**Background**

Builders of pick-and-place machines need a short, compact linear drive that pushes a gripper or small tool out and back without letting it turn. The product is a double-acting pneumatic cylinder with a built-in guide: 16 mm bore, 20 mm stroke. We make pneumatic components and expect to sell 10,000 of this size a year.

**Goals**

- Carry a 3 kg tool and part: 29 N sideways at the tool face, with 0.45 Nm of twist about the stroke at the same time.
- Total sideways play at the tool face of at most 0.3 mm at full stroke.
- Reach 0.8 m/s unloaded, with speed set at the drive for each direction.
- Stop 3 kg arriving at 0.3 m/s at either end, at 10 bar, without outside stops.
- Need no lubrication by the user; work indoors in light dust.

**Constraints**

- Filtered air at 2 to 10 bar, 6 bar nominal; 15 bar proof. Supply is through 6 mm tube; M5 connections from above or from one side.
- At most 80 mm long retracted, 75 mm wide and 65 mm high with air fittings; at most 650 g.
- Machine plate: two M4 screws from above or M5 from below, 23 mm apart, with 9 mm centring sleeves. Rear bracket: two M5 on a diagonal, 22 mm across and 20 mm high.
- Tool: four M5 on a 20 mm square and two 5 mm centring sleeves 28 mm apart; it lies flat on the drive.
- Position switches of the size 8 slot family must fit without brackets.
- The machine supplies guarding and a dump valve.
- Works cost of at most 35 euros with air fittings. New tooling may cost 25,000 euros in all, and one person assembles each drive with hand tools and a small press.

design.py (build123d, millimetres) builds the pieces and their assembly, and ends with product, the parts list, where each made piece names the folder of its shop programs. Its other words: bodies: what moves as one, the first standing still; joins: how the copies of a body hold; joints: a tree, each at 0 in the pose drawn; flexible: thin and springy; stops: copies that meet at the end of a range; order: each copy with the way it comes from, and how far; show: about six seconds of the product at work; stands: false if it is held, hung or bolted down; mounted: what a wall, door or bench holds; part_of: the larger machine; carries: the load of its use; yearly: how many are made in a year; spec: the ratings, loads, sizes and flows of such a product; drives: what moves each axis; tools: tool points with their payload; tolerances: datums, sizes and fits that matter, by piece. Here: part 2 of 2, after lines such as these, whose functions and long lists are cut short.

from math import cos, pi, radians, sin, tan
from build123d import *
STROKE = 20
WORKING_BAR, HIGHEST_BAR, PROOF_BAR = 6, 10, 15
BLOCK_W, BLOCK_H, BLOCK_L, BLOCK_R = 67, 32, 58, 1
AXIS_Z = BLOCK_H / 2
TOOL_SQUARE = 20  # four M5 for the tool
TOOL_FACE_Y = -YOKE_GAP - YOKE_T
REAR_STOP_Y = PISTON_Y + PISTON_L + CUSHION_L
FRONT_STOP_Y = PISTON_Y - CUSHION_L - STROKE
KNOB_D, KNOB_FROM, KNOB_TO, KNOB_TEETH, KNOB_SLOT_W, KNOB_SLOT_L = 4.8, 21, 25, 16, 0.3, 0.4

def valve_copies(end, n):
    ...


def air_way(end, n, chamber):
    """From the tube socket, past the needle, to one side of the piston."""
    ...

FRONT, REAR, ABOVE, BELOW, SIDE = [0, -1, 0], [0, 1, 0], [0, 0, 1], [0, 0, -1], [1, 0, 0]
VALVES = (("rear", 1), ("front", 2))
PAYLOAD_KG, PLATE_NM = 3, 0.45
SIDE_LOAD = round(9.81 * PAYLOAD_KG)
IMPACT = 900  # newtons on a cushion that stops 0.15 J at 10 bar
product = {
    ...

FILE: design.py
    # Seals are greased, and stretched or folded into their grooves; bore and rods are greased too
    "order": [
        {"put": ["Housing-1"]},
        {"put": ["Guide bush-1", "Guide bush-2"], "from": FRONT, "travel": 35},
        {"put": ["Scraper-1", "Scraper-2"], "from": FRONT, "travel": 10},
        {"group": "rear cap", "steps": [
            {"put": ["Rear cap-1"]},
            {"put": ["Cap O-ring-2"], "from": FRONT, "travel": 10}]},
        {"put": ["@rear cap"], "from": REAR, "travel": 15},
        {"put": ["Retaining ring-2"], "from": REAR, "travel": 10},
        {"group": "piston", "steps": [
            {"put": ["Piston rod-1"]},
            {"put": ["Piston O-ring-1"], "from": REAR, "travel": 10},
            {"put": ["Piston-1"], "from": REAR, "travel": 10},
            {"put": ["Piston seal-1"], "from": REAR, "travel": 15},
            {"put": ["Cushion-1"], "from": FRONT, "travel": 45},
            {"put": ["Ring magnet-1"], "from": ABOVE, "travel": 12},  # both halves with their north faces to the front
            {"put": ["Ring magnet-2"], "from": BELOW, "travel": 12},
            {"put": ["Wear ring-1"], "from": REAR, "travel": 10},
            {"put": ["Cushion-2"], "from": REAR, "travel": 10},
            {"put": ["Piston screw-1"], "from": REAR, "travel": 25}]},  # 1.3 Nm and threadlocker, the rod held by its flats
        {"put": ["@piston"], "from": FRONT, "travel": 60},
        {"group": "front cap", "steps": [
            {"put": ["Front cap-1"]},
            {"put": ["Rod bush-1"], "from": REAR, "travel": 10},
            {"put": ["Rod seal-1"], "from": FRONT, "travel": 10},
            {"put": ["Cap O-ring-1"], "from": REAR, "travel": 15}]},
        {"put": ["@front cap"], "from": FRONT, "travel": 25},
        {"put": ["Retaining ring-1"], "from": FRONT, "travel": 15},
        {"put": ["Guide rod-1", "Guide rod-2"], "from": FRONT, "travel": 65},
        {"put": ["Yoke-1"], "from": FRONT, "travel": 15},
        # All three are threadlocked and tightened retracted, where the bushes centre the rods' ends
        {"put": ["Yoke screw-1", "Yoke screw-2"], "from": FRONT, "travel": 25},  # 5 Nm, a key from the rear backs and holds each rod
        {"put": ["Yoke screw-3"], "from": FRONT, "travel": 25},  # 2.5 Nm, the yoke's slot holds the piston rod
        {"put": ["Port plug-1", "Port plug-2"], "from": SIDE, "travel": 10},  # cured thread sealant seals and holds them
        *[{"put": valve_copies(end, n), "from": ABOVE, "travel": 15} for end, n in VALVES],
    ],
    "show": [
        {"move": {"stroke": STROKE}, "seconds": 1}, {"move": {"stroke": STROKE}, "seconds": 0.5},
        {"move": {"stroke": 0}, "seconds": 1}, {"move": {"stroke": 0}, "seconds": 0.5},
        {"move": {"stroke": STROKE}, "seconds": 1}, {"move": {"stroke": STROKE}, "seconds": 0.5},
        {"move": {"stroke": 0}, "seconds": 1},
    ],
    "spec": {
        "size": [BLOCK_W, BLOCK_L - TOOL_FACE_Y, BLOCK_H + KNOB_TO],
        "grams": 525,
        "mates": [["Housing-1", "M5"], ["Yoke-1", "M5"], ["Yoke-1", f"holes {TOOL_SQUARE}"]],
        "loads": [{"on": "Yoke-1", "newtons": SIDE_LOAD, "way": [0, 0, -1], "at": [round(1000 * PLATE_NM / SIDE_LOAD, 1), TOOL_FACE_Y, AXIS_Z]},
                  {"joint": "stroke", "newtons": IMPACT},
                  {"in": "Housing-1", "bar": PROOF_BAR}],
        "flows": [air_way("rear", 1, [0, REAR_STOP_Y - 1, AXIS_Z + 7.6]), air_way("front", 2, [0, FRONT_STOP_Y + 5, AXIS_Z + 6])],
    },
}
